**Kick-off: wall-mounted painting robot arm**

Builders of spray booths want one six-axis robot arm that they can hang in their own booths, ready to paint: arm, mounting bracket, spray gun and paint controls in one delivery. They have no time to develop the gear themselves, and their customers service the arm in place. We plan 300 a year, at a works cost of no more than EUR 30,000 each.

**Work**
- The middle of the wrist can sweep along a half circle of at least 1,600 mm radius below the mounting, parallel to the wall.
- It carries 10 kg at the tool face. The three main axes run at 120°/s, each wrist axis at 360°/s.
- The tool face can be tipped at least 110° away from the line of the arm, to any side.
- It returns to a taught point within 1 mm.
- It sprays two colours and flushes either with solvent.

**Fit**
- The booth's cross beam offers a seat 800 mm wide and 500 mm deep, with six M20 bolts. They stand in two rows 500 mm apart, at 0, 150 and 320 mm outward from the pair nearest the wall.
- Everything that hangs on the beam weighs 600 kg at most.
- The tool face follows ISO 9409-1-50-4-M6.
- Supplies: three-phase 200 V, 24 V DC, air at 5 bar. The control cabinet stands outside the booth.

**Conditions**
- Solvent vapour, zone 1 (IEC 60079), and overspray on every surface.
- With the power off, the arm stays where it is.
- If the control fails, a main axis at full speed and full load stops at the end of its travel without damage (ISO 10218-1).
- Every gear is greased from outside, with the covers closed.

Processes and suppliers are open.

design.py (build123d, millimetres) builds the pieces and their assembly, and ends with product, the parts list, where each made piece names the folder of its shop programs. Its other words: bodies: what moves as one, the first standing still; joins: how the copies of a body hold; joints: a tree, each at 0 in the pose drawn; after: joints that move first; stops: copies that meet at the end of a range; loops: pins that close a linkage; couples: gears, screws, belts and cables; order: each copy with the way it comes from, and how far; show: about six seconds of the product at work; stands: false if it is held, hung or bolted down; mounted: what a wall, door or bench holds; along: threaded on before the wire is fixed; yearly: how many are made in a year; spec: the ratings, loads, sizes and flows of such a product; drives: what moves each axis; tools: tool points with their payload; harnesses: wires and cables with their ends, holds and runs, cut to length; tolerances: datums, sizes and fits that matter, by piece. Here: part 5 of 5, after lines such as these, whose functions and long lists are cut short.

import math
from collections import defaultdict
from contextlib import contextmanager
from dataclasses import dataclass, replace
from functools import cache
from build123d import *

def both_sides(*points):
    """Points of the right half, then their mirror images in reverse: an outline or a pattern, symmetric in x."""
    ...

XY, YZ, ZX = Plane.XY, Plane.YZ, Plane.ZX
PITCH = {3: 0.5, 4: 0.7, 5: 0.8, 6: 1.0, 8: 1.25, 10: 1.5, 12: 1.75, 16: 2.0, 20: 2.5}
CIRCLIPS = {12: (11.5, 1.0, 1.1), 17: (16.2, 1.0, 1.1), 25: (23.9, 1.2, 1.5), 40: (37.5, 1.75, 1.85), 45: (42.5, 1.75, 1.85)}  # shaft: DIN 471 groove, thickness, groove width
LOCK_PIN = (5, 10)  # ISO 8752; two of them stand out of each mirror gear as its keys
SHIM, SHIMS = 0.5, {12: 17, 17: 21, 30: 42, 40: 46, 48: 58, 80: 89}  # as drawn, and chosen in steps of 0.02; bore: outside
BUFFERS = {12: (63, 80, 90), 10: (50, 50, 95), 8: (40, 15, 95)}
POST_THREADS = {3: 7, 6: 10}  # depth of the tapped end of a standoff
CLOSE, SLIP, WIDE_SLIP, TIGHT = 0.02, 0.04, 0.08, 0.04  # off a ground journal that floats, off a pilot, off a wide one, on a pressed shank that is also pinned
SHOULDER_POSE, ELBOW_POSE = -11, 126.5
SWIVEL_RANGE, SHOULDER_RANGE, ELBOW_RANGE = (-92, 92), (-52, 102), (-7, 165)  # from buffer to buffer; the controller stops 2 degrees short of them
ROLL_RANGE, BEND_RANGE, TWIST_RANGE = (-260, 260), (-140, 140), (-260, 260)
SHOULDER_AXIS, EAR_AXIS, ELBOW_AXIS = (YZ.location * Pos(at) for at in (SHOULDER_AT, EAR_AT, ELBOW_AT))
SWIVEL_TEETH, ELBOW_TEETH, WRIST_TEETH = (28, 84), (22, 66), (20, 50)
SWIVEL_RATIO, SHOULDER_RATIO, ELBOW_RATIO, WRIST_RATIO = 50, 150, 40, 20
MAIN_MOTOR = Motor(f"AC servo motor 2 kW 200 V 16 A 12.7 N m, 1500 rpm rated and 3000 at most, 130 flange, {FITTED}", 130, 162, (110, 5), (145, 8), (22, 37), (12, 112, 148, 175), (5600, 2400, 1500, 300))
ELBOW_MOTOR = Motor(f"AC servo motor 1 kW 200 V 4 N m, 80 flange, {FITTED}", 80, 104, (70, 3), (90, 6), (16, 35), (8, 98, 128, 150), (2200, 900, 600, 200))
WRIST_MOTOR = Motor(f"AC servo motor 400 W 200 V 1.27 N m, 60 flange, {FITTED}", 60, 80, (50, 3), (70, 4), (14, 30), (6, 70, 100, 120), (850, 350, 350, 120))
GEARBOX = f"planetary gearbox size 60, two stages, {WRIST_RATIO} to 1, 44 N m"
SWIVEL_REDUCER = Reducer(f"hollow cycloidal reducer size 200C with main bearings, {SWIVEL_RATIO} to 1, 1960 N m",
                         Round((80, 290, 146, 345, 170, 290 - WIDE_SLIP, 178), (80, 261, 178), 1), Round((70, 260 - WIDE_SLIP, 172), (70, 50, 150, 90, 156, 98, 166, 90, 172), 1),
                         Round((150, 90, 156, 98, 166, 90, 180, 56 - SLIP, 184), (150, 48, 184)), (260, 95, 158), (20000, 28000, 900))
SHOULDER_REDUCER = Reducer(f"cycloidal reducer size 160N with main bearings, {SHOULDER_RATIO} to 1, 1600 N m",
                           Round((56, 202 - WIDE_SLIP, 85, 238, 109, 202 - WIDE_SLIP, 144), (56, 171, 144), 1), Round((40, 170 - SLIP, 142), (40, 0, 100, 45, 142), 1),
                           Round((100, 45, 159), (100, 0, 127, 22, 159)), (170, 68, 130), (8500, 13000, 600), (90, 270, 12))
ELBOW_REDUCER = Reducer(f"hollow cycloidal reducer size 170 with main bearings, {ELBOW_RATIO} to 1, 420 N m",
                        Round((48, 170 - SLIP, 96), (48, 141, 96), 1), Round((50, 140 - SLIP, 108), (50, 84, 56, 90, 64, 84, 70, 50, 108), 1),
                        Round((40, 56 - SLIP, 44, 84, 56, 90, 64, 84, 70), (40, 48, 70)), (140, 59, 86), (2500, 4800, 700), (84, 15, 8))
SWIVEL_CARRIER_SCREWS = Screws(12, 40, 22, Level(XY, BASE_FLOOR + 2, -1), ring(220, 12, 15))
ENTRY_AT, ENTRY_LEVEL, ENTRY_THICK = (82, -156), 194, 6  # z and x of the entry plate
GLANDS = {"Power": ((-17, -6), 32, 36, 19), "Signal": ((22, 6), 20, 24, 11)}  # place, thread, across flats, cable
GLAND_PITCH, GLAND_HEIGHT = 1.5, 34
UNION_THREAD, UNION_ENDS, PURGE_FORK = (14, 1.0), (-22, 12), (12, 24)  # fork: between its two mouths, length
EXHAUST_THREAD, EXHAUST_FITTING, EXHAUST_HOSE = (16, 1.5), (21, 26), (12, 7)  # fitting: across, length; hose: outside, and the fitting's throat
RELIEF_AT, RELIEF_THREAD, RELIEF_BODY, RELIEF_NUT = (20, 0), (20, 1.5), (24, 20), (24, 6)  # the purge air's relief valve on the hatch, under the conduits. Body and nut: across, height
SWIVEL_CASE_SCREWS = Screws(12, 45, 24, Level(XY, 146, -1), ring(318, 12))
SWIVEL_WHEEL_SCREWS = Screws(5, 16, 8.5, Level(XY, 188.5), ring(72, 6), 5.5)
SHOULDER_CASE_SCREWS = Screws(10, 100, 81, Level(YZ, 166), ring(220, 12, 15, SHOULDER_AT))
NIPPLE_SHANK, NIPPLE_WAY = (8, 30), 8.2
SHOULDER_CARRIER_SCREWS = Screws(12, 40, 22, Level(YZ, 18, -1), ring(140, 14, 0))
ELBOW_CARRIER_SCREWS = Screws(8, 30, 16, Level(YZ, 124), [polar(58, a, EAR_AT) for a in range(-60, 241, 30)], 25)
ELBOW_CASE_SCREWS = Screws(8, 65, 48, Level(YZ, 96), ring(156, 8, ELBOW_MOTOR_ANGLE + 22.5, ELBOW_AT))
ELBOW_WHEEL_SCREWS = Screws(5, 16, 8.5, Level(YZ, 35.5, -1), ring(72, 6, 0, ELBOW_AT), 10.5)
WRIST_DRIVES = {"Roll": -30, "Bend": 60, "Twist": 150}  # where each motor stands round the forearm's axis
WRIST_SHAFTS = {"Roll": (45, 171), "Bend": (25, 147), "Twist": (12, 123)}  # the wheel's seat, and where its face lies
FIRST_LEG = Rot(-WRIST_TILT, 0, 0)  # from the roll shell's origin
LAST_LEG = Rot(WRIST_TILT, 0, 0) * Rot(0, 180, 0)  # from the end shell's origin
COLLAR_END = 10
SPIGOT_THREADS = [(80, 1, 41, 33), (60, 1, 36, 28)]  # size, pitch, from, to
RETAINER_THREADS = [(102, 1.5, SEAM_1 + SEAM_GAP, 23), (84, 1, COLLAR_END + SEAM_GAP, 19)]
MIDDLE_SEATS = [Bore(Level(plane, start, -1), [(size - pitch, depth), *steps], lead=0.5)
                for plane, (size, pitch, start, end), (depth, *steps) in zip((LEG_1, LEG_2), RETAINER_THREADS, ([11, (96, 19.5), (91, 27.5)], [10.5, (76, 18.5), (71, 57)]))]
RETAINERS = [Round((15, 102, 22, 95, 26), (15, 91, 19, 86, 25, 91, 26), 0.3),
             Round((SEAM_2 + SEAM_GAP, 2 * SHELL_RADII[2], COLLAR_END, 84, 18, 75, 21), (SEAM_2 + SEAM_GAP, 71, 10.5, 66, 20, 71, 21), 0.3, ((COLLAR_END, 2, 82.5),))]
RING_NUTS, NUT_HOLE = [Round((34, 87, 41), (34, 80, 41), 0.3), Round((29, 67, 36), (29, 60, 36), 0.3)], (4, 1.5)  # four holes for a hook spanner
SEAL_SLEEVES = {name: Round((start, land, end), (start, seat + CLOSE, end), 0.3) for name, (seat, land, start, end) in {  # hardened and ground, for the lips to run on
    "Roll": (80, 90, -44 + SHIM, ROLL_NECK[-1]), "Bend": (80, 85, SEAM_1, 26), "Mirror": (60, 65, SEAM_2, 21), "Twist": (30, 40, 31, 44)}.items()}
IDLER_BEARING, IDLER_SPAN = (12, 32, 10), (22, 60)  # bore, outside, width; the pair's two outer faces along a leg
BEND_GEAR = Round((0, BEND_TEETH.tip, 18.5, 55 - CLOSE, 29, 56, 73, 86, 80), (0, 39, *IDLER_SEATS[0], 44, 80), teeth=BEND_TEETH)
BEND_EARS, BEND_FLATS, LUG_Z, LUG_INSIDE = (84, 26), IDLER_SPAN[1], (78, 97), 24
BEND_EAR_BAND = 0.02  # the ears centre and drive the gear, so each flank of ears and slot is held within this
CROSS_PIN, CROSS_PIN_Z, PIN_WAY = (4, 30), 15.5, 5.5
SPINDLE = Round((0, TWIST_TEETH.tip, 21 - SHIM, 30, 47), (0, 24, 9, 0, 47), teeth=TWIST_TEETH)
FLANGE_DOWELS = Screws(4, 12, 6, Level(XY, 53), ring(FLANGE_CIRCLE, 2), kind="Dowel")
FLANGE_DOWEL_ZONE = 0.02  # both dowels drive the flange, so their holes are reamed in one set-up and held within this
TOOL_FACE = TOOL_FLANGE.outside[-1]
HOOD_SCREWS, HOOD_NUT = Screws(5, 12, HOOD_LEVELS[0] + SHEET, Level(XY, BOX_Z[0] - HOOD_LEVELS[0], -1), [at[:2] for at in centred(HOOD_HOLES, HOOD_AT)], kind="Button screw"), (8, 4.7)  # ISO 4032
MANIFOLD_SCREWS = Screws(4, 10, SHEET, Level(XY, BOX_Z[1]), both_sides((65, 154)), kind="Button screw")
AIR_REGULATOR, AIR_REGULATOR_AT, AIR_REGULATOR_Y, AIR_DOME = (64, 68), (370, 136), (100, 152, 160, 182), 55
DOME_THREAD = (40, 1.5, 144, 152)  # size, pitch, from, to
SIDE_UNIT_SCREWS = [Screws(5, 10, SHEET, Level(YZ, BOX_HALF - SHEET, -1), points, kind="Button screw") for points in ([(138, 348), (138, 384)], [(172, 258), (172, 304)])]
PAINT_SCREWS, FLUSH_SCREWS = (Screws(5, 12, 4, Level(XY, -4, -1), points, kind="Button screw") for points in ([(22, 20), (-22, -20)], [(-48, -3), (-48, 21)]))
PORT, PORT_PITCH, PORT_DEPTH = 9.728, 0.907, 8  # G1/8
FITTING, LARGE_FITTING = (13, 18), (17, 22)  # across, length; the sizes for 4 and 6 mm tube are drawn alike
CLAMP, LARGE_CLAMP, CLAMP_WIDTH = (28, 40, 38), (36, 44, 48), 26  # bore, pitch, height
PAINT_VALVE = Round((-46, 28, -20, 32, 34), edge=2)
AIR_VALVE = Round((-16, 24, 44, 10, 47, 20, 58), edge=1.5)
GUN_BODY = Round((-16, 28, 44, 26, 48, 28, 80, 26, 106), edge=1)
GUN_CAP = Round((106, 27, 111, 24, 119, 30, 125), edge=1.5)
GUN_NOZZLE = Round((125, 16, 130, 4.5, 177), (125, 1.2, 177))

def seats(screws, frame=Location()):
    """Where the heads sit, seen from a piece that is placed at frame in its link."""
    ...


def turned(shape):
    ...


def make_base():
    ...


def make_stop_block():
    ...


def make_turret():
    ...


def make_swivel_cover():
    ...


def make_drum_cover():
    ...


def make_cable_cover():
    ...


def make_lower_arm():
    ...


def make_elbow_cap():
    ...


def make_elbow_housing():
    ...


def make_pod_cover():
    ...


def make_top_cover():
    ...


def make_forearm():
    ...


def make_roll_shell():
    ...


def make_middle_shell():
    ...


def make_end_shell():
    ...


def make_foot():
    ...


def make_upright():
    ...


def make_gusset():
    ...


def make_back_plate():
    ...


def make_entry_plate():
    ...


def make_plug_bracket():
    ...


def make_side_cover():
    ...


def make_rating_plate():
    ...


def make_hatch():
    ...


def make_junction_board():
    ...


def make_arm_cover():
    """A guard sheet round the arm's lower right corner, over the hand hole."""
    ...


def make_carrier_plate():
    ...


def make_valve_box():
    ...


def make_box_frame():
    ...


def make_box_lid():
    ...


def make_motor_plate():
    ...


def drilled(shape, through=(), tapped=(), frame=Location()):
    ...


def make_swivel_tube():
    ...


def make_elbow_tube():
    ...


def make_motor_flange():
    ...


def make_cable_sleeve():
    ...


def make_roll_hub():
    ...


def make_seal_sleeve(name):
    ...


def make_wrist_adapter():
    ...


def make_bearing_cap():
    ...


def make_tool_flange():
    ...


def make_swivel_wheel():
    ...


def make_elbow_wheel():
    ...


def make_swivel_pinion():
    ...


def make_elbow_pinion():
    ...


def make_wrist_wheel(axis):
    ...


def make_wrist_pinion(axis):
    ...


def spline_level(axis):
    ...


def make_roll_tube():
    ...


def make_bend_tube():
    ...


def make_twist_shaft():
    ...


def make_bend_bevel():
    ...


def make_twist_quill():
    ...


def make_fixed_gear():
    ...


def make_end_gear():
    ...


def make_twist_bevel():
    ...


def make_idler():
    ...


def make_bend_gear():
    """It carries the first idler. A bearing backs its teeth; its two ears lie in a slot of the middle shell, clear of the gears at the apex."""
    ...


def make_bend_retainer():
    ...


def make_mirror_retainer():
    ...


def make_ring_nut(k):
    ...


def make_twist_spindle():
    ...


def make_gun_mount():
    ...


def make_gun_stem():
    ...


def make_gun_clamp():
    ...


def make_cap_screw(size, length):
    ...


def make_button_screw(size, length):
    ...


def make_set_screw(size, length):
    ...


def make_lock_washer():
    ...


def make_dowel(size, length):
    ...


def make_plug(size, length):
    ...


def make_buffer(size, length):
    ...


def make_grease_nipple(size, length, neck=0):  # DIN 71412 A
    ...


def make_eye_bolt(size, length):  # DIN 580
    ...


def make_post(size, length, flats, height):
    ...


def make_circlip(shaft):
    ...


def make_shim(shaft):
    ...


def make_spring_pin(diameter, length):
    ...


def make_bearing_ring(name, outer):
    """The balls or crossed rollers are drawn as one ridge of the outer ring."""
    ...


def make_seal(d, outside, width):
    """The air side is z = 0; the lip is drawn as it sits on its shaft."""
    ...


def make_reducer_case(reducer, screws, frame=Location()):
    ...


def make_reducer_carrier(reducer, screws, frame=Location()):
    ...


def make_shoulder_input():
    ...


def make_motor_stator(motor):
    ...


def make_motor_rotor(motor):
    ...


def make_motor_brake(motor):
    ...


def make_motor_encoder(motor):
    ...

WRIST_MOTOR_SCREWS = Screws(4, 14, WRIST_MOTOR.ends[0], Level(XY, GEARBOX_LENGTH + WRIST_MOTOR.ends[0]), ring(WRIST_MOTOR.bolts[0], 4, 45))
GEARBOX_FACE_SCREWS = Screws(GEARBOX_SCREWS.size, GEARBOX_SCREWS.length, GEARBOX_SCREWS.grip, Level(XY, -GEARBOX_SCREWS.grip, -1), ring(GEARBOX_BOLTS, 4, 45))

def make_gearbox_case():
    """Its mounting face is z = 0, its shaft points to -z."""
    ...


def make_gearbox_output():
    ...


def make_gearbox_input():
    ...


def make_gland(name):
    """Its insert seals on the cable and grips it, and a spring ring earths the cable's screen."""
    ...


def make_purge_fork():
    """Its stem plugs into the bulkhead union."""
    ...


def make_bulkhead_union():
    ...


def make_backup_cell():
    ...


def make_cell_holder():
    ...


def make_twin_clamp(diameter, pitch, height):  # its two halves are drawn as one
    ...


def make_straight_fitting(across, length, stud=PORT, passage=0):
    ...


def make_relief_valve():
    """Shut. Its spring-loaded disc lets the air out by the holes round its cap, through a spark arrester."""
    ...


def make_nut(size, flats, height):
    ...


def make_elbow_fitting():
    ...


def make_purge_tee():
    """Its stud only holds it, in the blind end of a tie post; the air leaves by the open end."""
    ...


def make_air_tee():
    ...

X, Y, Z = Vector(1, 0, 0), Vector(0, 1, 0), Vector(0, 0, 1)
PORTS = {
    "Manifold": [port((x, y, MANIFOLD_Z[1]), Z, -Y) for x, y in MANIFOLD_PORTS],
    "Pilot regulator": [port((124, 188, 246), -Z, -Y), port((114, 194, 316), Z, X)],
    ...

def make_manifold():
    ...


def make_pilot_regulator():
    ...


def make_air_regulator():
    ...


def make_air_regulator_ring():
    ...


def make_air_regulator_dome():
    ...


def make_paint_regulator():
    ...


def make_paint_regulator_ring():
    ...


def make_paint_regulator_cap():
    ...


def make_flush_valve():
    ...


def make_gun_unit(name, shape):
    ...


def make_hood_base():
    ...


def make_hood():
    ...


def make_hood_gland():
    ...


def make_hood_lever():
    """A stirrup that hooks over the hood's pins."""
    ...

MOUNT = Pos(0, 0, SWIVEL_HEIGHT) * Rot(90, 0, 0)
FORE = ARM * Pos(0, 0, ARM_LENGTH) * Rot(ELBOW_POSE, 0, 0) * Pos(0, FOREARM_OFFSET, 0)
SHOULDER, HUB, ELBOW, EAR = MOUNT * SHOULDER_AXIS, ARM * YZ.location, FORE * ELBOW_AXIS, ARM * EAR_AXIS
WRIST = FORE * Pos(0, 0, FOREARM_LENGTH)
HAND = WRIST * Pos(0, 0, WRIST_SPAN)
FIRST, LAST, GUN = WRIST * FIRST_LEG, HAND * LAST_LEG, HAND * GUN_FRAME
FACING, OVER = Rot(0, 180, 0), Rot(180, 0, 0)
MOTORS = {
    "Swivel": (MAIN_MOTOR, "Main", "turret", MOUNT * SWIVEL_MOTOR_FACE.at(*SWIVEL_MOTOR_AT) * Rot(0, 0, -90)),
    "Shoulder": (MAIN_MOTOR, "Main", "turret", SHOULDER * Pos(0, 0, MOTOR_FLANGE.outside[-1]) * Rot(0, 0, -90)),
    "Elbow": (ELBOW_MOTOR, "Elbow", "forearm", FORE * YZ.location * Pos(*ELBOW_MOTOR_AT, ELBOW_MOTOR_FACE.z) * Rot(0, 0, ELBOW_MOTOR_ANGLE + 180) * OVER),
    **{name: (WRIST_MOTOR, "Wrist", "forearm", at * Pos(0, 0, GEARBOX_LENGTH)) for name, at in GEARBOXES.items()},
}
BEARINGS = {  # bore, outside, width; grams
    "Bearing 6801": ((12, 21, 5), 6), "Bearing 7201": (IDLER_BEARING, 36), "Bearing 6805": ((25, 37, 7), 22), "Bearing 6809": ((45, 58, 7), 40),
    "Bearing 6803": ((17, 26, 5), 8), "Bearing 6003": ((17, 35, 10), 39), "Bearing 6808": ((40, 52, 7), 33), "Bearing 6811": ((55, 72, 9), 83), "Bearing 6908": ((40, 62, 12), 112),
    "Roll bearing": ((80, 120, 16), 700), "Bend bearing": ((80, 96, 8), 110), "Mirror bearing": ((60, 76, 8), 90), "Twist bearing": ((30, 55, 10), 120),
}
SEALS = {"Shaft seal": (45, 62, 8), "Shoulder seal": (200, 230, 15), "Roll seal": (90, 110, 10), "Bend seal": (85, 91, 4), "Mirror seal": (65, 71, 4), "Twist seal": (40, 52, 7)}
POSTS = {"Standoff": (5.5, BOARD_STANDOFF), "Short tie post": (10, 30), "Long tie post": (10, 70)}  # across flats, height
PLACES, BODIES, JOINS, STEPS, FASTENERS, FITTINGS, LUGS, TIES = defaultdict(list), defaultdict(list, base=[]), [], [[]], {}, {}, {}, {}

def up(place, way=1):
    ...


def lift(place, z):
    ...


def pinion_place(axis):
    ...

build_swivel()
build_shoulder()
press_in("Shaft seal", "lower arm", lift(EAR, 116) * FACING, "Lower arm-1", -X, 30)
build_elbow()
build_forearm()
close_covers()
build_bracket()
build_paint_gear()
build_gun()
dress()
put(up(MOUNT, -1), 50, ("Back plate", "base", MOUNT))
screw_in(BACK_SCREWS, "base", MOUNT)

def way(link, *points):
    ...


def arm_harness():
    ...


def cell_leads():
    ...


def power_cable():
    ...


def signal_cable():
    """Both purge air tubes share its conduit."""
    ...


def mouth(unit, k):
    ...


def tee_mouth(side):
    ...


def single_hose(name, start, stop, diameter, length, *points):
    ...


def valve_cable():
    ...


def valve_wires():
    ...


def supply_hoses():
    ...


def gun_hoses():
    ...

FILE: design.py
HARNESSES = [
    arm_harness(), cell_leads(), power_cable(), signal_cable(),
    valve_cable(), valve_wires(), supply_hoses(), gun_hoses(),
    single_hose("Spray air feed", tee_mouth(-1), mouth("Air regulator-1", 0), 10, 77),
    single_hose("Pilot air", mouth("Pilot regulator-1", 1), mouth("Manifold-1", 6), 6, 210, (114, 192, 400), (112, 160, 445), (95, 128, 440)),
    single_hose("Spray air pilot", mouth("Manifold-1", 5), mouth("Air regulator dome-1", 0), 4, 210, (70, 132, 448), (130, 160, 452), (150, 195, 415)),
    single_hose("Right flush pilot", mouth("Manifold-1", 4), mouth("Flush valve-1", 0), 4, 85, (22, 132, 460)),
    single_hose("Right paint pilot", mouth("Manifold-1", 2), mouth("Paint regulator cap-1", 0), 4, 255, (-10, 135, 460), (22, 160, 540), (45, 166, 598)),
    single_hose("Left flush pilot", mouth("Manifold-1", 0), mouth("Flush valve-2", 0), 4, 120, (-100, 130, 445), (-125, 126, 475)),
    single_hose("Left paint pilot", mouth("Manifold-1", 1), mouth("Paint regulator cap-2", 0), 4, 245, (-40, 135, 458), (-28, 155, 540), (-46, 166, 598)),
    single_hose("Gun paint", mouth("Paint valve-1", 2), mouth("Spray gun-1", 0), 4, 115, (70, 55, 998), (52, 35, 1010)),
    single_hose("Gun air", mouth("Air valve-1", 1), mouth("Spray gun-1", 2), 6, 150, (76, -19, 995)),
]

# ======================================================================== list of pieces
WHITE, GREY, STEEL, STAINLESS, BLACK = "#d4d6d6 paint", "#8f9491 paint", "ground steel", "brushed stainless steel", "black plastic"
GEAR_STEEL = "case-hardening steel 16MnCr5"
MADE = {
    ("cast iron", WHITE): ["Base"],
    ("ductile iron", WHITE): ["Turret"],
    ("aluminium A356", WHITE): ["Swivel cover", "Drum cover", "Cable cover", "Lower arm", "Elbow cap", "Elbow housing", "Pod cover", "Top cover", "Forearm", "Roll shell", "Middle shell", "End shell"],
    ("mild steel S235", GREY): ["Foot", "Upright", "Gusset"],
    ("mild steel S235", "zinc steel"): ["Back plate", "Entry plate", "Plug bracket"],
    ("steel C45", WHITE): ["Stop block", "Mirror retainer"],
    ("aluminium 5052-H32", WHITE): ["Arm cover", "Side cover", "Hatch"],
    ("aluminium 5052-H32", "aluminium"): ["Carrier plate", "Rating plate"],
    ("stainless steel 304", STAINLESS): ["Valve box", "Box frame", "Box lid", "Gun mount", "Gun stem"],
    ("aluminium 6061-T6", "aluminium"): ["Motor flange", "Cable sleeve", "Motor plate"],
    ("aluminium 6061-T6", WHITE): ["Wrist adapter"],
    ("aluminium 6061-T6", "black anodised aluminium"): ["Gun clamp"],
    ("steel C45", "steel"): ["Swivel tube", "Elbow tube", "Roll tube", "Roll hub", "Bend retainer", "Bend nut", "Mirror nut"],
    ("alloy steel 42CrMo4", "steel"): ["Bend tube", "Twist shaft"],
    ("bearing steel 100Cr6", STEEL): [f"{name} sleeve" for name in SEAL_SLEEVES],
    ("steel C45", "brass"): ["Bearing cap", "Tool flange"],  # the finish is yellow zinc
    (GEAR_STEEL, STEEL): [*(f"{axis} {gear}" for axis in ("Swivel", "Elbow", *WRIST_DRIVES) for gear in ("wheel", "pinion")), "Bend bevel", "Bend gear", "Fixed gear", "End gear", "Idler", "Twist bevel", "Twist quill", "Twist spindle"],
    ("FR4", "green plastic"): ["Junction board"],
}


def thread(place, diameter, pitch, start, end, male=False):
    return {"male": male, "d": diameter, "pitch": pitch, "from": lift(place, start).position, "to": lift(place, end).position}


def tapped(*screw_sets, frame=Location()):
    return [thread(at, s.size, PITCH[s.size], -s.grip, -s.grip - s.thread_depth) for s in screw_sets for at in seats(s, frame)]


def unit(name, parts):
    """The parts of one bought unit: (piece, material, finish, grams, threads ...)."""
    return {piece: {"bought": name, "material": material, "finish": finish, "grams": grams, "threads": [*threads, *(thread(at, PORT, PORT_PITCH, 0, -PORT_DEPTH) for at in PORTS.get(piece, ()))]}
            for piece, material, finish, grams, *threads in parts}


def fastener(name, s):
    standard = {"Cap screw": "ISO4762 M", "Button screw": "ISO7380 M", "Set screw": "ISO4026 M", "Dowel": "ISO2338 "}
    if s.kind in standard:
        return {name: {"bought": f"{standard[s.kind]}{s.size}x{s.length}", "finish": "zinc steel"}}
    stud = thread(Location(), s.size, s.pitch, 0, -s.length, True)
    if s.kind in POSTS:
        flats, height = POSTS[s.kind]
        return unit(f"hexagon standoff M{s.size} x {height}, male-female", [(name, "steel", "zinc steel", round(0.007 * flats**2 * height), stud, thread(Location(), s.size, PITCH[s.size], height, height - POST_THREADS[s.size]))])
    if s.kind == "Buffer":
        diameter, height, shore = BUFFERS[s.size]
        return unit(f"polyurethane buffer {diameter} x {height}, {shore} Shore A, with steel stud M{s.size}", [(name, "rubber", "black rubber", round(diameter**2 * (height + 20) / 1060), stud)])
    sold_as, grams = {"Eye bolt": ("eye bolt DIN 580 M12", 180), "Plug": (f"slotted blanking plug M{s.size} x 1.5", round(s.size**2 / 13)), "Grease nipple": ("grease nipple DIN 71412 A M6", 3),
                      "Long grease nipple": (f"extended grease nipple M6, shank {NIPPLE_SHANK[0]} x {NIPPLE_SHANK[1]}", 15)}[s.kind]
    return unit(sold_as, [(name, "steel", WHITE, grams, stud)])


def bearing(name, size, grams):
    sold_as = "crossed roller bearing %d x %d x %d" % size if name.endswith("bearing") else f"thin section ball {name.lower()}, %d x %d x %d" % size if size[0] >= 40 else name.upper()
    if size == IDLER_BEARING:
        sold_as = f"angular contact ball {name.lower()} B, %d x %d x %d, 40 deg" % size
    return unit(sold_as, [(f"{name} {part}", "bearing steel", STEEL, grams * share) for part, share in (("outer", 0.55), ("inner", 0.45))])


MADE_THREADS = {
    "Roll shell": [thread(FIRST_LEG, *SPIGOT_THREADS[0], True)], "End shell": [thread(LAST_LEG, *SPIGOT_THREADS[1], True)],
    "Middle shell": [thread(seat.mouth.plane.location, *row) for seat, row in zip(MIDDLE_SEATS, RETAINER_THREADS)],
    **{f"{name} retainer": [thread(Location(), *RETAINER_THREADS[k][:2], *span, True)] for k, (name, span) in enumerate((("Bend", RETAINERS[0].outside[:3:2]), ("Mirror", (COLLAR_END + 2, RETAINERS[1].outside[4]))))},
    **{f"{name} nut": [thread(Location(), *SPIGOT_THREADS[k][:2], *RING_NUTS[k].inside[::2])] for k, name in enumerate(("Bend", "Mirror"))},
}
STUD = thread(Location(), PORT, PORT_PITCH, 0, -6, True)
DOME_AXIS = ZX.location * Pos(AIR_REGULATOR_AT)
BOUGHT = [
    *(unit(motor.name, zip((f"{size} motor {part}" for part in ("stator", "rotor", "brake", "encoder")), ("steel", "steel", "steel", "plastic"), ("black paint", STEEL, "dark grey paint", "#a82420 plastic"), motor.grams))
      for size, motor in (("Main", MAIN_MOTOR), ("Elbow", ELBOW_MOTOR), ("Wrist", WRIST_MOTOR))),
    *(unit(reducer.name, [(f"{axis} reducer case", "steel", "blackened steel", reducer.grams[0]), (f"{axis} reducer carrier", "steel", STEEL, reducer.grams[1], *carrier), (f"{axis} reducer input", "steel", STEEL, reducer.grams[2], *hub)])
      for axis, reducer, carrier, hub in (("Swivel", SWIVEL_REDUCER, tapped(SWIVEL_CARRIER_SCREWS), tapped(SWIVEL_WHEEL_SCREWS)), ("Shoulder", SHOULDER_REDUCER, tapped(SHOULDER_CARRIER_SCREWS, frame=YZ.location), []),
                                          ("Elbow", ELBOW_REDUCER, tapped(ELBOW_CARRIER_SCREWS, frame=EAR_AXIS), tapped(ELBOW_WHEEL_SCREWS, frame=ELBOW_AXIS)))),
    unit(GEARBOX, [("Gearbox case", "steel", "aluminium", 600, *tapped(WRIST_MOTOR_SCREWS, GEARBOX_FACE_SCREWS)), ("Gearbox output", "steel", STEEL, 330), ("Gearbox input", "steel", STEEL, 70)]),
    *(bearing(name, *data) for name, data in BEARINGS.items()),
    *(unit("rotary shaft seal %d x %d x %d, FKM" % size + ", thin section, made to order" * (size[2] < 5), [(name, "rubber", "black rubber", round(size[2] * (size[1] ** 2 - size[0] ** 2) / 600))]) for name, size in SEALS.items()),
    *(fastener(name, screws) for name, screws in FASTENERS.items()),
    {f"Circlip {d}": {"bought": f"external circlip DIN 471 {d} x {clip[1]:g}", "material": "spring steel", "finish": "blackened steel", "flexible": True} for d, clip in CIRCLIPS.items()},
    unit("toothed lock washer DIN 6797 A 6.4", [("Lock washer", "spring steel", "zinc steel", 0.3)]),
    {"Nut M5": {"bought": "ISO4032 M5", "finish": "zinc steel"}},
    {f"Shim {d}": {"bought": f"precision shim ring {d} x {outside} x {SHIM}", "material": "spring steel", "finish": "steel"} for d, outside in SHIMS.items()},
    unit("slotted spring pin ISO 8752 4 x 30, heavy duty", [("Spring pin", "spring steel", "blackened steel", 1.8)]),
    unit("slotted spring pin ISO 8752 5 x 10, heavy duty", [("Lock pin", "spring steel", "blackened steel", 1)]),
    unit("lithium cell ER14505, 3.6 V 2.4 Ah, not rechargeable", [("Backup cell", "steel", "white plastic", 18)]),
    unit("holder for one AA cell, with mounting ears and leads", [("Cell holder", "PP", BLACK, 5)]),
    unit("push-in bulkhead union M14 x 1 for 6 mm tube", [("Bulkhead union", "brass", "nickel", 30, thread(Location(), *UNION_THREAD, 0, -ENTRY_THICK - 2, True))]),
    unit("push-in Y with 6 mm stem for two 6 mm tubes", [("Purge fork", "plastic", BLACK, 8)]),
    unit(f"push-in fitting M16 x 1.5, straight, for {EXHAUST_HOSE[0]} mm tube", [("Exhaust fitting", "brass", "nickel", 40, thread(Location(), *EXHAUST_THREAD, 0, -6, True))]),
    unit("enclosure relief valve M20 x 1.5 with spark arrester, opens at 0.05 bar, 200 l/min at 0.06 bar", [("Relief valve", "aluminium", WHITE, 30, thread(Location(), *RELIEF_THREAD, 0, -10, True))]),
    unit("gland lock nut M20 x 1.5", [("Relief nut", "brass", "nickel", 9, thread(Location(), *RELIEF_THREAD, 0, RELIEF_NUT[1]))]),
    *(unit(f"Ex EMC cable gland M{size} x {GLAND_PITCH} for {cable} mm cable", [(f"{name} gland", "brass", "nickel", round(flats**2 / 9), thread(Location(), size, GLAND_PITCH, 0, -ENTRY_THICK, True))])
      for name, (at, size, flats, cable) in GLANDS.items()),
    unit("twin pipe clamp DIN 3015-3, 28 mm", [("Twin clamp", "PP", BLACK, 45)]),
    unit("twin pipe clamp DIN 3015-3, 36 mm", [("Large twin clamp", "PP", BLACK, 65)]),
    unit("push-in fitting G1/8, straight", [("Straight fitting", "brass", "nickel", 12, STUD)]),
    unit("push-in fitting G1/8, straight, for 10 mm tube", [("Large fitting", "brass", "nickel", 18, STUD)]),
    unit("paint hose fitting G1/8, straight, stainless with PTFE seal", [("Paint fitting", "stainless steel", STAINLESS, 14, STUD)]),
    unit("paint hose elbow G1/8, swivelling, PVDF with PTFE seal", [("Paint elbow", "plastic", BLACK, 12, STUD)]),
    unit("push-in run tee M6 for 6 mm tube", [("Purge tee", "plastic", BLACK, 8, thread(Location(), 6, PITCH[6], 0, -6, True))]),
    unit("push-in elbow G1/8, swivelling", [("Elbow fitting", "plastic", BLACK, 12, STUD)]),
    unit("paint hose elbow G1/8, swivelling", [("Brass elbow", "brass", "brass", 28, STUD)]),
    unit("push-in elbow G1/8, swivelling, with plug-in tee for 10 mm tube", [("Air tee", "plastic", BLACK, 45, STUD)]),
    unit("intrinsically safe pilot manifold with three proportional pressure valves and three solenoid valves, 24 V 1 W each, D-sub 9", [("Manifold", "aluminium", "aluminium", 1100, *tapped(MANIFOLD_SCREWS))]),
    unit("pilot air regulator G1/8, 0.5 to 7 bar", [("Pilot regulator", "aluminium", "black paint", 260, *tapped(SIDE_UNIT_SCREWS[1]))]),
    unit("air-piloted pressure regulator G1/8, 7 bar", [("Air regulator", "aluminium", "aluminium", 520, thread(DOME_AXIS, *DOME_THREAD), *tapped(SIDE_UNIT_SCREWS[0])),
                                                        ("Air regulator ring", "aluminium", "#d8431f paint", 40), ("Air regulator dome", "aluminium", "black paint", 90, thread(DOME_AXIS, *DOME_THREAD, True))]),
    unit("air-piloted paint regulator, stainless, 0 to 6 bar, with flanged solvent flush valve",
         [("Paint regulator", "stainless steel", STAINLESS, 1100, *tapped(PAINT_SCREWS)), ("Paint regulator ring", "plastic", "#8e2a22 plastic", 10), ("Paint regulator cap", "aluminium", "black paint", 60),
          ("Flush valve", "stainless steel", "#3c3e46 paint", 200, *tapped(FLUSH_SCREWS))]),
    unit("heavy-duty rectangular connector, size 32B, with hood, two levers and conduit gland", [("Hood base", "aluminium", "#c3c9cd paint", 300), ("Hood", "aluminium", "#c3c9cd paint", 420),
                                                                                                  ("Hood gland", "plastic", "#37373b plastic", 40), ("Hood lever", "steel", "zinc steel", 35)]),
    unit("automatic air spray gun with extension nozzle 1.2 mm", [("Spray gun", "stainless steel", STAINLESS, 300), ("Gun air cap", "plastic", "white plastic", 15), ("Gun nozzle", "stainless steel", STAINLESS, 12)]),
    unit("two-colour paint shuttle valve G1/8", [("Paint valve", "stainless steel", "blackened steel", 240)]),
    unit("spray air needle valve G1/8", [("Air valve", "brass", "nickel", 110)]),
]


def copies(piece, shape):
    return [place * shape for place in PLACES[piece]]


if __name__ == "__main__":
    assembly = Compound(children=[
        *copies("Base", make_base()),  # Base
        *copies("Turret", make_turret()),  # Turret
        *copies("Swivel cover", make_swivel_cover()),  # Swivel cover
        *copies("Drum cover", make_drum_cover()),  # Drum cover
        *copies("Cable cover", make_cable_cover()),  # Cable cover
        *copies("Lower arm", make_lower_arm()),  # Lower arm
        *copies("Elbow cap", make_elbow_cap()),  # Elbow cap
        *copies("Elbow housing", make_elbow_housing()),  # Elbow housing
        *copies("Pod cover", make_pod_cover()),  # Pod cover
        *copies("Top cover", make_top_cover()),  # Top cover
        *copies("Forearm", make_forearm()),  # Forearm
        *copies("Roll shell", make_roll_shell()),  # Roll shell
        *copies("Middle shell", make_middle_shell()),  # Middle shell
        *copies("End shell", make_end_shell()),  # End shell
        *copies("Foot", make_foot()),  # Foot

        *copies("Upright", make_upright()),  # Upright
        *copies("Gusset", make_gusset()),  # Gusset
        *copies("Back plate", make_back_plate()),  # Back plate
        *copies("Entry plate", make_entry_plate()),  # Entry plate
        *copies("Plug bracket", make_plug_bracket()),  # Plug bracket
        *copies("Stop block", make_stop_block()),  # Stop block
        *copies("Arm cover", make_arm_cover()),  # Arm cover
        *copies("Side cover", make_side_cover()),  # Side cover
        *copies("Hatch", make_hatch()),  # Hatch
        *copies("Rating plate", make_rating_plate()),  # Rating plate
        *copies("Carrier plate", make_carrier_plate()),  # Carrier plate
        *copies("Valve box", make_valve_box()),  # Valve box
        *copies("Box frame", make_box_frame()),  # Box frame
        *copies("Box lid", make_box_lid()),  # Box lid
        *copies("Gun mount", make_gun_mount()),  # Gun mount
        *copies("Gun stem", make_gun_stem()),  # Gun stem
        *copies("Motor flange", make_motor_flange()),  # Motor flange
        *copies("Cable sleeve", make_cable_sleeve()),  # Cable sleeve
        *copies("Motor plate", make_motor_plate()),  # Motor plate
        *copies("Wrist adapter", make_wrist_adapter()),  # Wrist adapter
        *copies("Gun clamp", make_gun_clamp()),  # Gun clamp
        *copies("Swivel tube", make_swivel_tube()),  # Swivel tube
        *copies("Elbow tube", make_elbow_tube()),  # Elbow tube
        *copies("Roll tube", make_roll_tube()),  # Roll tube
        *copies("Roll hub", make_roll_hub()),  # Roll hub
        *copies("Roll sleeve", make_seal_sleeve("Roll")),  # Roll sleeve
        *copies("Bend sleeve", make_seal_sleeve("Bend")),  # Bend sleeve
        *copies("Mirror sleeve", make_seal_sleeve("Mirror")),  # Mirror sleeve
        *copies("Twist sleeve", make_seal_sleeve("Twist")),  # Twist sleeve
        *copies("Bend nut", make_ring_nut(0)),  # Bend nut
        *copies("Mirror nut", make_ring_nut(1)),  # Mirror nut
        *copies("Bend retainer", make_bend_retainer()),  # Bend retainer
        *copies("Mirror retainer", make_mirror_retainer()),  # Mirror retainer
        *copies("Bend tube", make_bend_tube()),  # Bend tube
        *copies("Twist shaft", make_twist_shaft()),  # Twist shaft
        *copies("Twist spindle", make_twist_spindle()),  # Twist spindle
        *copies("Bearing cap", make_bearing_cap()),  # Bearing cap
        *copies("Tool flange", make_tool_flange()),  # Tool flange
        *copies("Swivel wheel", make_swivel_wheel()),  # Swivel wheel
        *copies("Swivel pinion", make_swivel_pinion()),  # Swivel pinion
        *copies("Elbow wheel", make_elbow_wheel()),  # Elbow wheel
        *copies("Elbow pinion", make_elbow_pinion()),  # Elbow pinion
        *copies("Roll wheel", make_wrist_wheel("Roll")),  # Roll wheel
        *copies("Roll pinion", make_wrist_pinion("Roll")),  # Roll pinion
        *copies("Bend wheel", make_wrist_wheel("Bend")),  # Bend wheel
        *copies("Bend pinion", make_wrist_pinion("Bend")),  # Bend pinion
        *copies("Twist wheel", make_wrist_wheel("Twist")),  # Twist wheel
        *copies("Twist pinion", make_wrist_pinion("Twist")),  # Twist pinion
        *copies("Bend bevel", make_bend_bevel()),  # Bend bevel
        *copies("Bend gear", make_bend_gear()),  # Bend gear
        *copies("Fixed gear", make_fixed_gear()),  # Fixed gear
        *copies("End gear", make_end_gear()),  # End gear
        *copies("Idler", make_idler()),  # Idler
        *copies("Twist bevel", make_twist_bevel()),  # Twist bevel
        *copies("Twist quill", make_twist_quill()),  # Twist quill
        *copies("Junction board", make_junction_board()),  # Junction board
        *copies("Main motor stator", make_motor_stator(MAIN_MOTOR)),  # Main motor stator
        *copies("Main motor rotor", make_motor_rotor(MAIN_MOTOR)),  # Main motor rotor
        *copies("Main motor brake", make_motor_brake(MAIN_MOTOR)),  # Main motor brake
        *copies("Main motor encoder", make_motor_encoder(MAIN_MOTOR)),  # Main motor encoder
        *copies("Elbow motor stator", make_motor_stator(ELBOW_MOTOR)),  # Elbow motor stator
        *copies("Elbow motor rotor", make_motor_rotor(ELBOW_MOTOR)),  # Elbow motor rotor
        *copies("Elbow motor brake", make_motor_brake(ELBOW_MOTOR)),  # Elbow motor brake
        *copies("Elbow motor encoder", make_motor_encoder(ELBOW_MOTOR)),  # Elbow motor encoder
        *copies("Wrist motor stator", make_motor_stator(WRIST_MOTOR)),  # Wrist motor stator
        *copies("Wrist motor rotor", make_motor_rotor(WRIST_MOTOR)),  # Wrist motor rotor
        *copies("Wrist motor brake", make_motor_brake(WRIST_MOTOR)),  # Wrist motor brake
        *copies("Wrist motor encoder", make_motor_encoder(WRIST_MOTOR)),  # Wrist motor encoder
        *copies("Swivel reducer case", make_reducer_case(SWIVEL_REDUCER, SWIVEL_CASE_SCREWS)),  # Swivel reducer case
        *copies("Swivel reducer carrier", make_reducer_carrier(SWIVEL_REDUCER, SWIVEL_CARRIER_SCREWS)),  # Swivel reducer carrier
        *copies("Swivel reducer input", drilled(SWIVEL_REDUCER.input, tapped=[SWIVEL_WHEEL_SCREWS])),  # Swivel reducer input
        *copies("Shoulder reducer case", make_reducer_case(SHOULDER_REDUCER, SHOULDER_CASE_SCREWS, SHOULDER_AXIS)),  # Shoulder reducer case
        *copies("Shoulder reducer carrier", make_reducer_carrier(SHOULDER_REDUCER, SHOULDER_CARRIER_SCREWS, YZ.location)),  # Shoulder reducer carrier
        *copies("Shoulder reducer input", make_shoulder_input()),  # Shoulder reducer input
        *copies("Elbow reducer case", make_reducer_case(ELBOW_REDUCER, ELBOW_CASE_SCREWS, ELBOW_AXIS)),  # Elbow reducer case
        *copies("Elbow reducer carrier", make_reducer_carrier(ELBOW_REDUCER, ELBOW_CARRIER_SCREWS, EAR_AXIS)),  # Elbow reducer carrier
        *copies("Elbow reducer input", drilled(ELBOW_REDUCER.input, tapped=[ELBOW_WHEEL_SCREWS], frame=ELBOW_AXIS)),  # Elbow reducer input
        *copies("Gearbox case", make_gearbox_case()),  # Gearbox case
        *copies("Gearbox output", make_gearbox_output()),  # Gearbox output
        *copies("Gearbox input", make_gearbox_input()),  # Gearbox input
        *copies("Bearing 6801 outer", make_bearing_ring("Bearing 6801", True)),  # Bearing 6801 outer
        *copies("Bearing 6801 inner", make_bearing_ring("Bearing 6801", False)),  # Bearing 6801 inner
        *copies("Bearing 7201 outer", make_bearing_ring("Bearing 7201", True)),  # Bearing 7201 outer
        *copies("Bearing 7201 inner", make_bearing_ring("Bearing 7201", False)),  # Bearing 7201 inner
        *copies("Bearing 6805 outer", make_bearing_ring("Bearing 6805", True)),  # Bearing 6805 outer
        *copies("Bearing 6805 inner", make_bearing_ring("Bearing 6805", False)),  # Bearing 6805 inner
        *copies("Bearing 6809 outer", make_bearing_ring("Bearing 6809", True)),  # Bearing 6809 outer
        *copies("Bearing 6809 inner", make_bearing_ring("Bearing 6809", False)),  # Bearing 6809 inner
        *copies("Bearing 6803 outer", make_bearing_ring("Bearing 6803", True)),  # Bearing 6803 outer
        *copies("Bearing 6803 inner", make_bearing_ring("Bearing 6803", False)),  # Bearing 6803 inner
        *copies("Bearing 6003 outer", make_bearing_ring("Bearing 6003", True)),  # Bearing 6003 outer
        *copies("Bearing 6003 inner", make_bearing_ring("Bearing 6003", False)),  # Bearing 6003 inner
        *copies("Bearing 6808 outer", make_bearing_ring("Bearing 6808", True)),  # Bearing 6808 outer
        *copies("Bearing 6808 inner", make_bearing_ring("Bearing 6808", False)),  # Bearing 6808 inner
        *copies("Bearing 6811 outer", make_bearing_ring("Bearing 6811", True)),  # Bearing 6811 outer
        *copies("Bearing 6811 inner", make_bearing_ring("Bearing 6811", False)),  # Bearing 6811 inner
        *copies("Bearing 6908 outer", make_bearing_ring("Bearing 6908", True)),  # Bearing 6908 outer
        *copies("Bearing 6908 inner", make_bearing_ring("Bearing 6908", False)),  # Bearing 6908 inner
        *copies("Roll bearing outer", make_bearing_ring("Roll bearing", True)),  # Roll bearing outer
        *copies("Roll bearing inner", make_bearing_ring("Roll bearing", False)),  # Roll bearing inner
        *copies("Bend bearing outer", make_bearing_ring("Bend bearing", True)),  # Bend bearing outer
        *copies("Bend bearing inner", make_bearing_ring("Bend bearing", False)),  # Bend bearing inner
        *copies("Mirror bearing outer", make_bearing_ring("Mirror bearing", True)),  # Mirror bearing outer
        *copies("Mirror bearing inner", make_bearing_ring("Mirror bearing", False)),  # Mirror bearing inner
        *copies("Twist bearing outer", make_bearing_ring("Twist bearing", True)),  # Twist bearing outer
        *copies("Twist bearing inner", make_bearing_ring("Twist bearing", False)),  # Twist bearing inner
        *copies("Shaft seal", make_seal(*SEALS["Shaft seal"])),  # Shaft seal
        *copies("Shoulder seal", make_seal(*SEALS["Shoulder seal"])),  # Shoulder seal
        *copies("Roll seal", make_seal(*SEALS["Roll seal"])),  # Roll seal
        *copies("Bend seal", make_seal(*SEALS["Bend seal"])),  # Bend seal
        *copies("Mirror seal", make_seal(*SEALS["Mirror seal"])),  # Mirror seal
        *copies("Twist seal", make_seal(*SEALS["Twist seal"])),  # Twist seal
        *copies("Cap screw M5x16", make_cap_screw(5, 16)),  # Cap screw M5x16
        *copies("Cap screw M12x45", make_cap_screw(12, 45)),  # Cap screw M12x45
        *copies("Cap screw M12x40", make_cap_screw(12, 40)),  # Cap screw M12x40
        *copies("Set screw M5x6", make_set_screw(5, 6)),  # Set screw M5x6
        *copies("Cap screw M8x20", make_cap_screw(8, 20)),  # Cap screw M8x20
        *copies("Long tie post M6x8", make_post(6, 8, *POSTS["Long tie post"])),  # Long tie post M6x8
        *copies("Short tie post M6x8", make_post(6, 8, *POSTS["Short tie post"])),  # Short tie post M6x8
        *copies("Eye bolt M12x20", make_eye_bolt(12, 20)),  # Eye bolt M12x20
        *copies("Grease nipple M6x6", make_grease_nipple(6, 6)),  # Grease nipple M6x6
        *copies("Long grease nipple M6x6", make_grease_nipple(6, 6, NIPPLE_SHANK[1])),  # Long grease nipple M6x6
        *copies("Set screw M6x6", make_set_screw(6, 6)),  # Set screw M6x6
        *copies("Cap screw M6x10", make_cap_screw(6, 10)),  # Cap screw M6x10
        *copies("Button screw M3x6", make_button_screw(3, 6)),  # Button screw M3x6
        *copies("Button screw M3x5", make_button_screw(3, 5)),  # Button screw M3x5
        *copies("Standoff M3x6", make_post(3, 6, *POSTS["Standoff"])),  # Standoff M3x6
        *copies("Cap screw M5x14", make_cap_screw(5, 14)),  # Cap screw M5x14
        *copies("Cap screw M10x100", make_cap_screw(10, 100)),  # Cap screw M10x100
        *copies("Cap screw M8x25", make_cap_screw(8, 25)),  # Cap screw M8x25
        *copies("Cap screw M6x30", make_cap_screw(6, 30)),  # Cap screw M6x30
        *copies("Cap screw M8x65", make_cap_screw(8, 65)),  # Cap screw M8x65
        *copies("Cap screw M6x16", make_cap_screw(6, 16)),  # Cap screw M6x16
        *copies("Cap screw M3x12", make_cap_screw(3, 12)),  # Cap screw M3x12
        *copies("Dowel 4x12", make_dowel(4, 12)),  # Dowel 4x12
        *copies("Cap screw M5x20", make_cap_screw(5, 20)),  # Cap screw M5x20
        *copies("Cap screw M6x25", make_cap_screw(6, 25)),  # Cap screw M6x25
        *copies("Dowel 8x20", make_dowel(8, 20)),  # Dowel 8x20
        *copies("Cap screw M10x30", make_cap_screw(10, 30)),  # Cap screw M10x30
        *copies("Cap screw M4x14", make_cap_screw(4, 14)),  # Cap screw M4x14
        *copies("Dowel 16x40", make_dowel(16, 40)),  # Dowel 16x40
        *copies("Set screw M20x20", make_set_screw(20, 20)),  # Set screw M20x20
        *copies("Buffer M12x16", make_buffer(12, 16)),  # Buffer M12x16
        *copies("Buffer M10x12", make_buffer(10, 12)),  # Buffer M10x12
        *copies("Buffer M8x10", make_buffer(8, 10)),  # Buffer M8x10
        *copies("Plug M12x5", make_plug(12, 5)),  # Plug M12x5
        *copies("Cap screw M16x80", make_cap_screw(16, 80)),  # Cap screw M16x80
        *copies("Cap screw M8x30", make_cap_screw(8, 30)),  # Cap screw M8x30
        *copies("Cap screw M6x20", make_cap_screw(6, 20)),  # Cap screw M6x20
        *copies("Cap screw M5x12", make_cap_screw(5, 12)),  # Cap screw M5x12
        *copies("Cap screw M6x40", make_cap_screw(6, 40)),  # Cap screw M6x40
        *copies("Button screw M4x10", make_button_screw(4, 10)),  # Button screw M4x10
        *copies("Cap screw M5x50", make_cap_screw(5, 50)),  # Cap screw M5x50
        *copies("Button screw M4x6", make_button_screw(4, 6)),  # Button screw M4x6
        *copies("Plug M16x7", make_plug(16, 7)),  # Plug M16x7
        *copies("Cap screw M16x55", make_cap_screw(16, 55)),  # Cap screw M16x55
        *copies("Button screw M5x12", make_button_screw(5, 12)),  # Button screw M5x12
        *copies("Short tie post M6x14", make_post(6, 14, *POSTS["Short tie post"])),  # Short tie post M6x14
        *copies("Button screw M5x10", make_button_screw(5, 10)),  # Button screw M5x10
        *copies("Dowel 6x12", make_dowel(6, 12)),  # Dowel 6x12
        *copies("Cap screw M6x55", make_cap_screw(6, 55)),  # Cap screw M6x55
        *copies("Cap screw M6x45", make_cap_screw(6, 45)),  # Cap screw M6x45
        *copies("Circlip 12", make_circlip(12)),  # Circlip 12
        *copies("Circlip 17", make_circlip(17)),  # Circlip 17
        *copies("Circlip 25", make_circlip(25)),  # Circlip 25
        *copies("Circlip 40", make_circlip(40)),  # Circlip 40
        *copies("Circlip 45", make_circlip(45)),  # Circlip 45
        *copies("Shim 12", make_shim(12)),  # Shim 12
        *copies("Shim 17", make_shim(17)),  # Shim 17
        *copies("Shim 30", make_shim(30)),  # Shim 30
        *copies("Shim 40", make_shim(40)),  # Shim 40
        *copies("Shim 48", make_shim(48)),  # Shim 48
        *copies("Shim 80", make_shim(80)),  # Shim 80
        *copies("Lock washer", make_lock_washer()),  # Lock washer
        *copies("Spring pin", make_spring_pin(*CROSS_PIN)),  # Spring pin
        *copies("Lock pin", make_spring_pin(*LOCK_PIN)),  # Lock pin
        *copies("Backup cell", make_backup_cell()),  # Backup cell
        *copies("Cell holder", make_cell_holder()),  # Cell holder
        *copies("Bulkhead union", make_bulkhead_union()),  # Bulkhead union
        *copies("Purge fork", make_purge_fork()),  # Purge fork
        *copies("Power gland", make_gland("Power")),  # Power gland
        *copies("Signal gland", make_gland("Signal")),  # Signal gland
        *copies("Twin clamp", make_twin_clamp(*CLAMP)),  # Twin clamp
        *copies("Large twin clamp", make_twin_clamp(*LARGE_CLAMP)),  # Large twin clamp
        *copies("Straight fitting", make_straight_fitting(*FITTING)),  # Straight fitting
        *copies("Large fitting", make_straight_fitting(*LARGE_FITTING)),  # Large fitting
        *copies("Exhaust fitting", make_straight_fitting(*EXHAUST_FITTING, EXHAUST_THREAD[0], EXHAUST_HOSE[1])),  # Exhaust fitting
        *copies("Relief valve", make_relief_valve()),  # Relief valve
        *copies("Relief nut", make_nut(RELIEF_THREAD[0], *RELIEF_NUT)),  # Relief nut
        *copies("Nut M5", make_nut(HOOD_SCREWS.size, *HOOD_NUT)),  # Nut M5
        *copies("Paint fitting", make_straight_fitting(*FITTING)),  # Paint fitting
        *copies("Paint elbow", make_elbow_fitting()),  # Paint elbow
        *copies("Purge tee", make_purge_tee()),  # Purge tee
        *copies("Elbow fitting", make_elbow_fitting()),  # Elbow fitting
        *copies("Brass elbow", make_elbow_fitting()),  # Brass elbow
        *copies("Air tee", make_air_tee()),  # Air tee
        *copies("Manifold", make_manifold()),  # Manifold
        *copies("Pilot regulator", make_pilot_regulator()),  # Pilot regulator
        *copies("Air regulator", make_air_regulator()),  # Air regulator
        *copies("Air regulator ring", make_air_regulator_ring()),  # Air regulator ring
        *copies("Air regulator dome", make_air_regulator_dome()),  # Air regulator dome
        *copies("Paint regulator", make_paint_regulator()),  # Paint regulator
        *copies("Paint regulator ring", make_paint_regulator_ring()),  # Paint regulator ring
        *copies("Paint regulator cap", make_paint_regulator_cap()),  # Paint regulator cap
        *copies("Flush valve", make_flush_valve()),  # Flush valve
        *copies("Hood base", make_hood_base()),  # Hood base
        *copies("Hood", make_hood()),  # Hood
        *copies("Hood gland", make_hood_gland()),  # Hood gland
        *copies("Hood lever", make_hood_lever()),  # Hood lever
        *copies("Spray gun", make_gun_unit("Spray gun", GUN_BODY)),  # Spray gun
        *copies("Gun air cap", turned(GUN_CAP)),  # Gun air cap
        *copies("Gun nozzle", turned(GUN_NOZZLE)),  # Gun nozzle
        *copies("Paint valve", make_gun_unit("Paint valve", PAINT_VALVE)),  # Paint valve
        *copies("Air valve", make_gun_unit("Air valve", AIR_VALVE)),  # Air valve
    ])


def hinge(name, on, moves, place, travel=None, pose=0):
    joint = {"name": name, "type": "hinge", "on": on, "moves": moves, "at": place.position, "axis": up(place)}
    return joint | ({"range": [end - pose for end in travel]} if travel else {})


def follows(joint, drive, ratio, follower, driver, unit=False):
    return {"follows": joint, "drive": drive, "ratio": ratio, "between": [follower, driver]} | ({"unit": True} if unit else {})


def dowel_positions(z):
    """A point on the axis of each hole for the tool flange's dowels."""
    return {"features": [{"at": [*at, z], "d": FLANGE_DOWELS.size, "position": FLANGE_DOWEL_ZONE} for at in FLANGE_DOWELS.points]}


def ear_flanks(leg, width):
    """A point on each flat flank of the bend gear's ears, or of their slot."""
    flanks = both_sides(*((LUG_INSIDE + 2, side * width / 2) for side in (-1, 1)))
    return {"features": [{"at": (leg * Pos(x, y, BEND_GEAR.outside[-1] - 1)).position, "place": BEND_EAR_BAND} for x, y in flanks]}


def drive(joint, size, copy, rated, peak, speed, **more):
    return {"joint": joint, "by": [f"{size} motor stator-{copy}", f"{size} motor rotor-{copy}"], "rated": rated, "peak": peak, "speed": speed, "brake": True, **more}


product = {
    "name": "Wall-mounted six-axis painting robot",
    "yearly": 300,
    "pieces": {piece: {"folder": piece.lower().replace(" ", "_"), "material": material, "finish": finish} | ({"threads": MADE_THREADS[piece]} if piece in MADE_THREADS else {})
               for (material, finish), pieces in MADE.items() for piece in pieces}
              | {piece: entry for parts in BOUGHT for piece, entry in parts.items()},
    "bodies": BODIES,
    "joins": JOINS,
    "joints": [  # the gun's hoses are cut for 260 degrees each way, so the controller keeps the sum of roll and twist within that
        hinge("swivel", "base", "turret", lift(MOUNT, 126), SWIVEL_RANGE),
        hinge("shoulder", "turret", "lower arm", lift(SHOULDER, 99), SHOULDER_RANGE, SHOULDER_POSE),
        hinge("elbow", "lower arm", "forearm", lift(ELBOW, 72), ELBOW_RANGE, ELBOW_POSE),
        hinge("roll", "forearm", "roll shell", lift(WRIST, -52), ROLL_RANGE) | {"after": {"twist": 0}},
        hinge("bend", "roll shell", "middle shell", lift(FIRST, 29), BEND_RANGE),
        hinge("mirror", "middle shell", "end shell", lift(LAST, 25) * FACING, BEND_RANGE),
        hinge("twist", "end shell", "flange", lift(HAND, 26), TWIST_RANGE) | {"after": {"roll": 0}},
        hinge("swivel input", "turret", "swivel input", lift(MOUNT, 161)),
        hinge("swivel rotor", "turret", "swivel rotor", lift(MOTORS["Swivel"][3], 10)),
        hinge("shoulder rotor", "turret", "shoulder rotor", lift(MOTORS["Shoulder"][3], 10)),
        hinge("elbow input", "forearm", "elbow input", lift(ELBOW, 60)),
        hinge("elbow rotor", "forearm", "elbow rotor", lift(MOTORS["Elbow"][3], 10) * FACING),
        hinge("bend tube", "roll shell", "bend tube", lift(FORE, 678)),
        hinge("second idler", "end shell", "second idler", lift(LAST, 41) * FACING),
        hinge("first idler", "roll shell", "first idler", lift(FIRST, 41)),
        hinge("twist shaft", "roll shell", "twist shaft", lift(FORE, 689)),
        # These two wheels have no bearing in the forearm: they sit on their shafts, and so turn by roll plus their own axis
        *(hinge(f"{axis.lower()} wheel", "forearm", f"{axis.lower()} wheel", lift(FORE, spline_level(axis))) for axis in ("Bend", "Twist")),
        *(hinge(f"{axis.lower()} pinion", "forearm", f"{axis.lower()} pinion", lift(pinion_place(axis), 193)) for axis in WRIST_DRIVES),
        *(hinge(f"{axis.lower()} rotor", "forearm", f"{axis.lower()} rotor", lift(MOTORS[axis][3], 8) * FACING) for axis in WRIST_DRIVES),
    ],
    "stops": [{"joint": joint, "at": at - pose, "between": [f"Buffer {buffer}-{copy}", other]} for joint, travel, pose, buffer, pair, other in (
        ("swivel", SWIVEL_RANGE, 0, "M12x16", (1, 2), "Stop block-1"),
        ("shoulder", SHOULDER_RANGE, SHOULDER_POSE, "M10x12", (1, 2), "Lower arm-1"),
        ("elbow", ELBOW_RANGE, ELBOW_POSE, "M8x10", (2, 1), "Elbow housing-1")) for at, copy in zip(travel, pair)],
    # A spline and a circlip fix the bend and twist wheels on their shafts; nothing slides there
    "loops": [{"between": [shaft, f"{axis.lower()} wheel"], "type": "slot", "at": way(FORE, (WRIST_SHAFTS[axis][0] / 2, 0, spline_level(axis)))[0], "axis": up(FORE), "along": X}
              for axis, shaft in (("Bend", "bend tube"), ("Twist", "twist shaft"))],
    "couples": [
        follows("swivel input", "swivel", -SWIVEL_RATIO, "Swivel reducer input-1", "Swivel reducer carrier-1", True),
        follows("swivel rotor", "swivel input", -SWIVEL_TEETH[1] / SWIVEL_TEETH[0], "Swivel pinion-1", "Swivel wheel-1"),
        follows("shoulder rotor", "shoulder", SHOULDER_RATIO, "Shoulder reducer input-1", "Shoulder reducer carrier-1", True),
        follows("elbow input", "elbow", -ELBOW_RATIO, "Elbow reducer input-1", "Elbow reducer carrier-1", True),
        follows("elbow rotor", "elbow input", -ELBOW_TEETH[1] / ELBOW_TEETH[0], "Elbow pinion-1", "Elbow wheel-1"),
        follows("mirror", "bend", -1, "End gear-1", "Fixed gear-1"),
        follows("bend tube", "bend", 1, "Bend bevel-1", "Bend gear-1"),
        follows("second idler", "twist", 1, "Twist bevel-2", "Twist spindle-1"),
        follows("first idler", "second idler", 1, "Idler-1", "Idler-2"),
        follows("twist shaft", "first idler", 1, "Twist quill-1", "Twist bevel-1"),
        *(follows(f"{axis.lower()} pinion", wheel, -WRIST_TEETH[1] / WRIST_TEETH[0], f"{axis} pinion-1", f"{axis} wheel-1") for axis, wheel in zip(WRIST_DRIVES, ("roll", "bend wheel", "twist wheel"))),
        *(follows(f"{axis.lower()} rotor", f"{axis.lower()} pinion", WRIST_RATIO, f"Gearbox input-{k}", f"Gearbox output-{k}", True) for k, axis in enumerate(WRIST_DRIVES, 1)),
    ],
    "drives": [  # rated: at most motor torque x ratio x 0.8; the amplifiers limit bend and twist to what the bevel teeth bear
        drive("swivel", "Main", 1, 1500, 3000, 120), drive("shoulder", "Main", 2, 1400, 3000, 120), drive("elbow", "Elbow", 1, 380, 1000, 120),
        drive("roll", "Wrist", 1, 50, 120, 360), drive("bend", "Wrist", 2, 50, 100, 360, **{"with": "roll"}), drive("twist", "Wrist", 3, 15, 30, 360, **{"with": "roll"}),
    ],
    "tools": [{"on": "Tool flange-1", "at": lift(HAND, TOOL_FACE).position, "payload_kg": 10}],
    "tolerances": {"Middle shell": ear_flanks(FIRST_LEG, BEND_EARS[1]), "Bend gear": ear_flanks(Location(), BEND_EARS[1] - WIDE_SLIP),
                   "Twist spindle": dowel_positions(SPINDLE.outside[-1] - 3), "Tool flange": dowel_positions(SPINDLE.outside[-1] + 3)},
    "harnesses": HARNESSES,
    "order": STEPS[0],
    "show": [
        {"move": {"swivel": -22, "shoulder": 16, "elbow": -48, "roll": 20, "bend": 60, "twist": -20}, "seconds": 1.5},
        {"move": {"swivel": 22, "shoulder": 20, "elbow": -54, "roll": -20, "bend": 35, "twist": 20}, "seconds": 1.5},
        {"move": {"swivel": -22, "shoulder": 28, "elbow": -86, "roll": 30, "bend": 75, "twist": -40}, "seconds": 1.7},
        {"move": {"swivel": 0, "shoulder": 0, "elbow": 0, "roll": 0, "bend": 0, "twist": 0}, "seconds": 1.5},
    ],
    "stands": False,
    "mounted": ["Foot-1"],  # on the booth's beam, whose six M20 bolts are left out
    "spec": {
        "grams": 360000 + 13500 + 150000,
        # The purge air, at the most that its relief valve allows. Paint, solvent and spray air touch only hoses and bought units.
        "flows": [{"of": "air", "bar": 0.06, "in": lift(PLACES["Bulkhead union"][0], 8).position, "out": lift(PLACES["Exhaust fitting"][0], 20).position, "bore": 3.5}],
    },
}
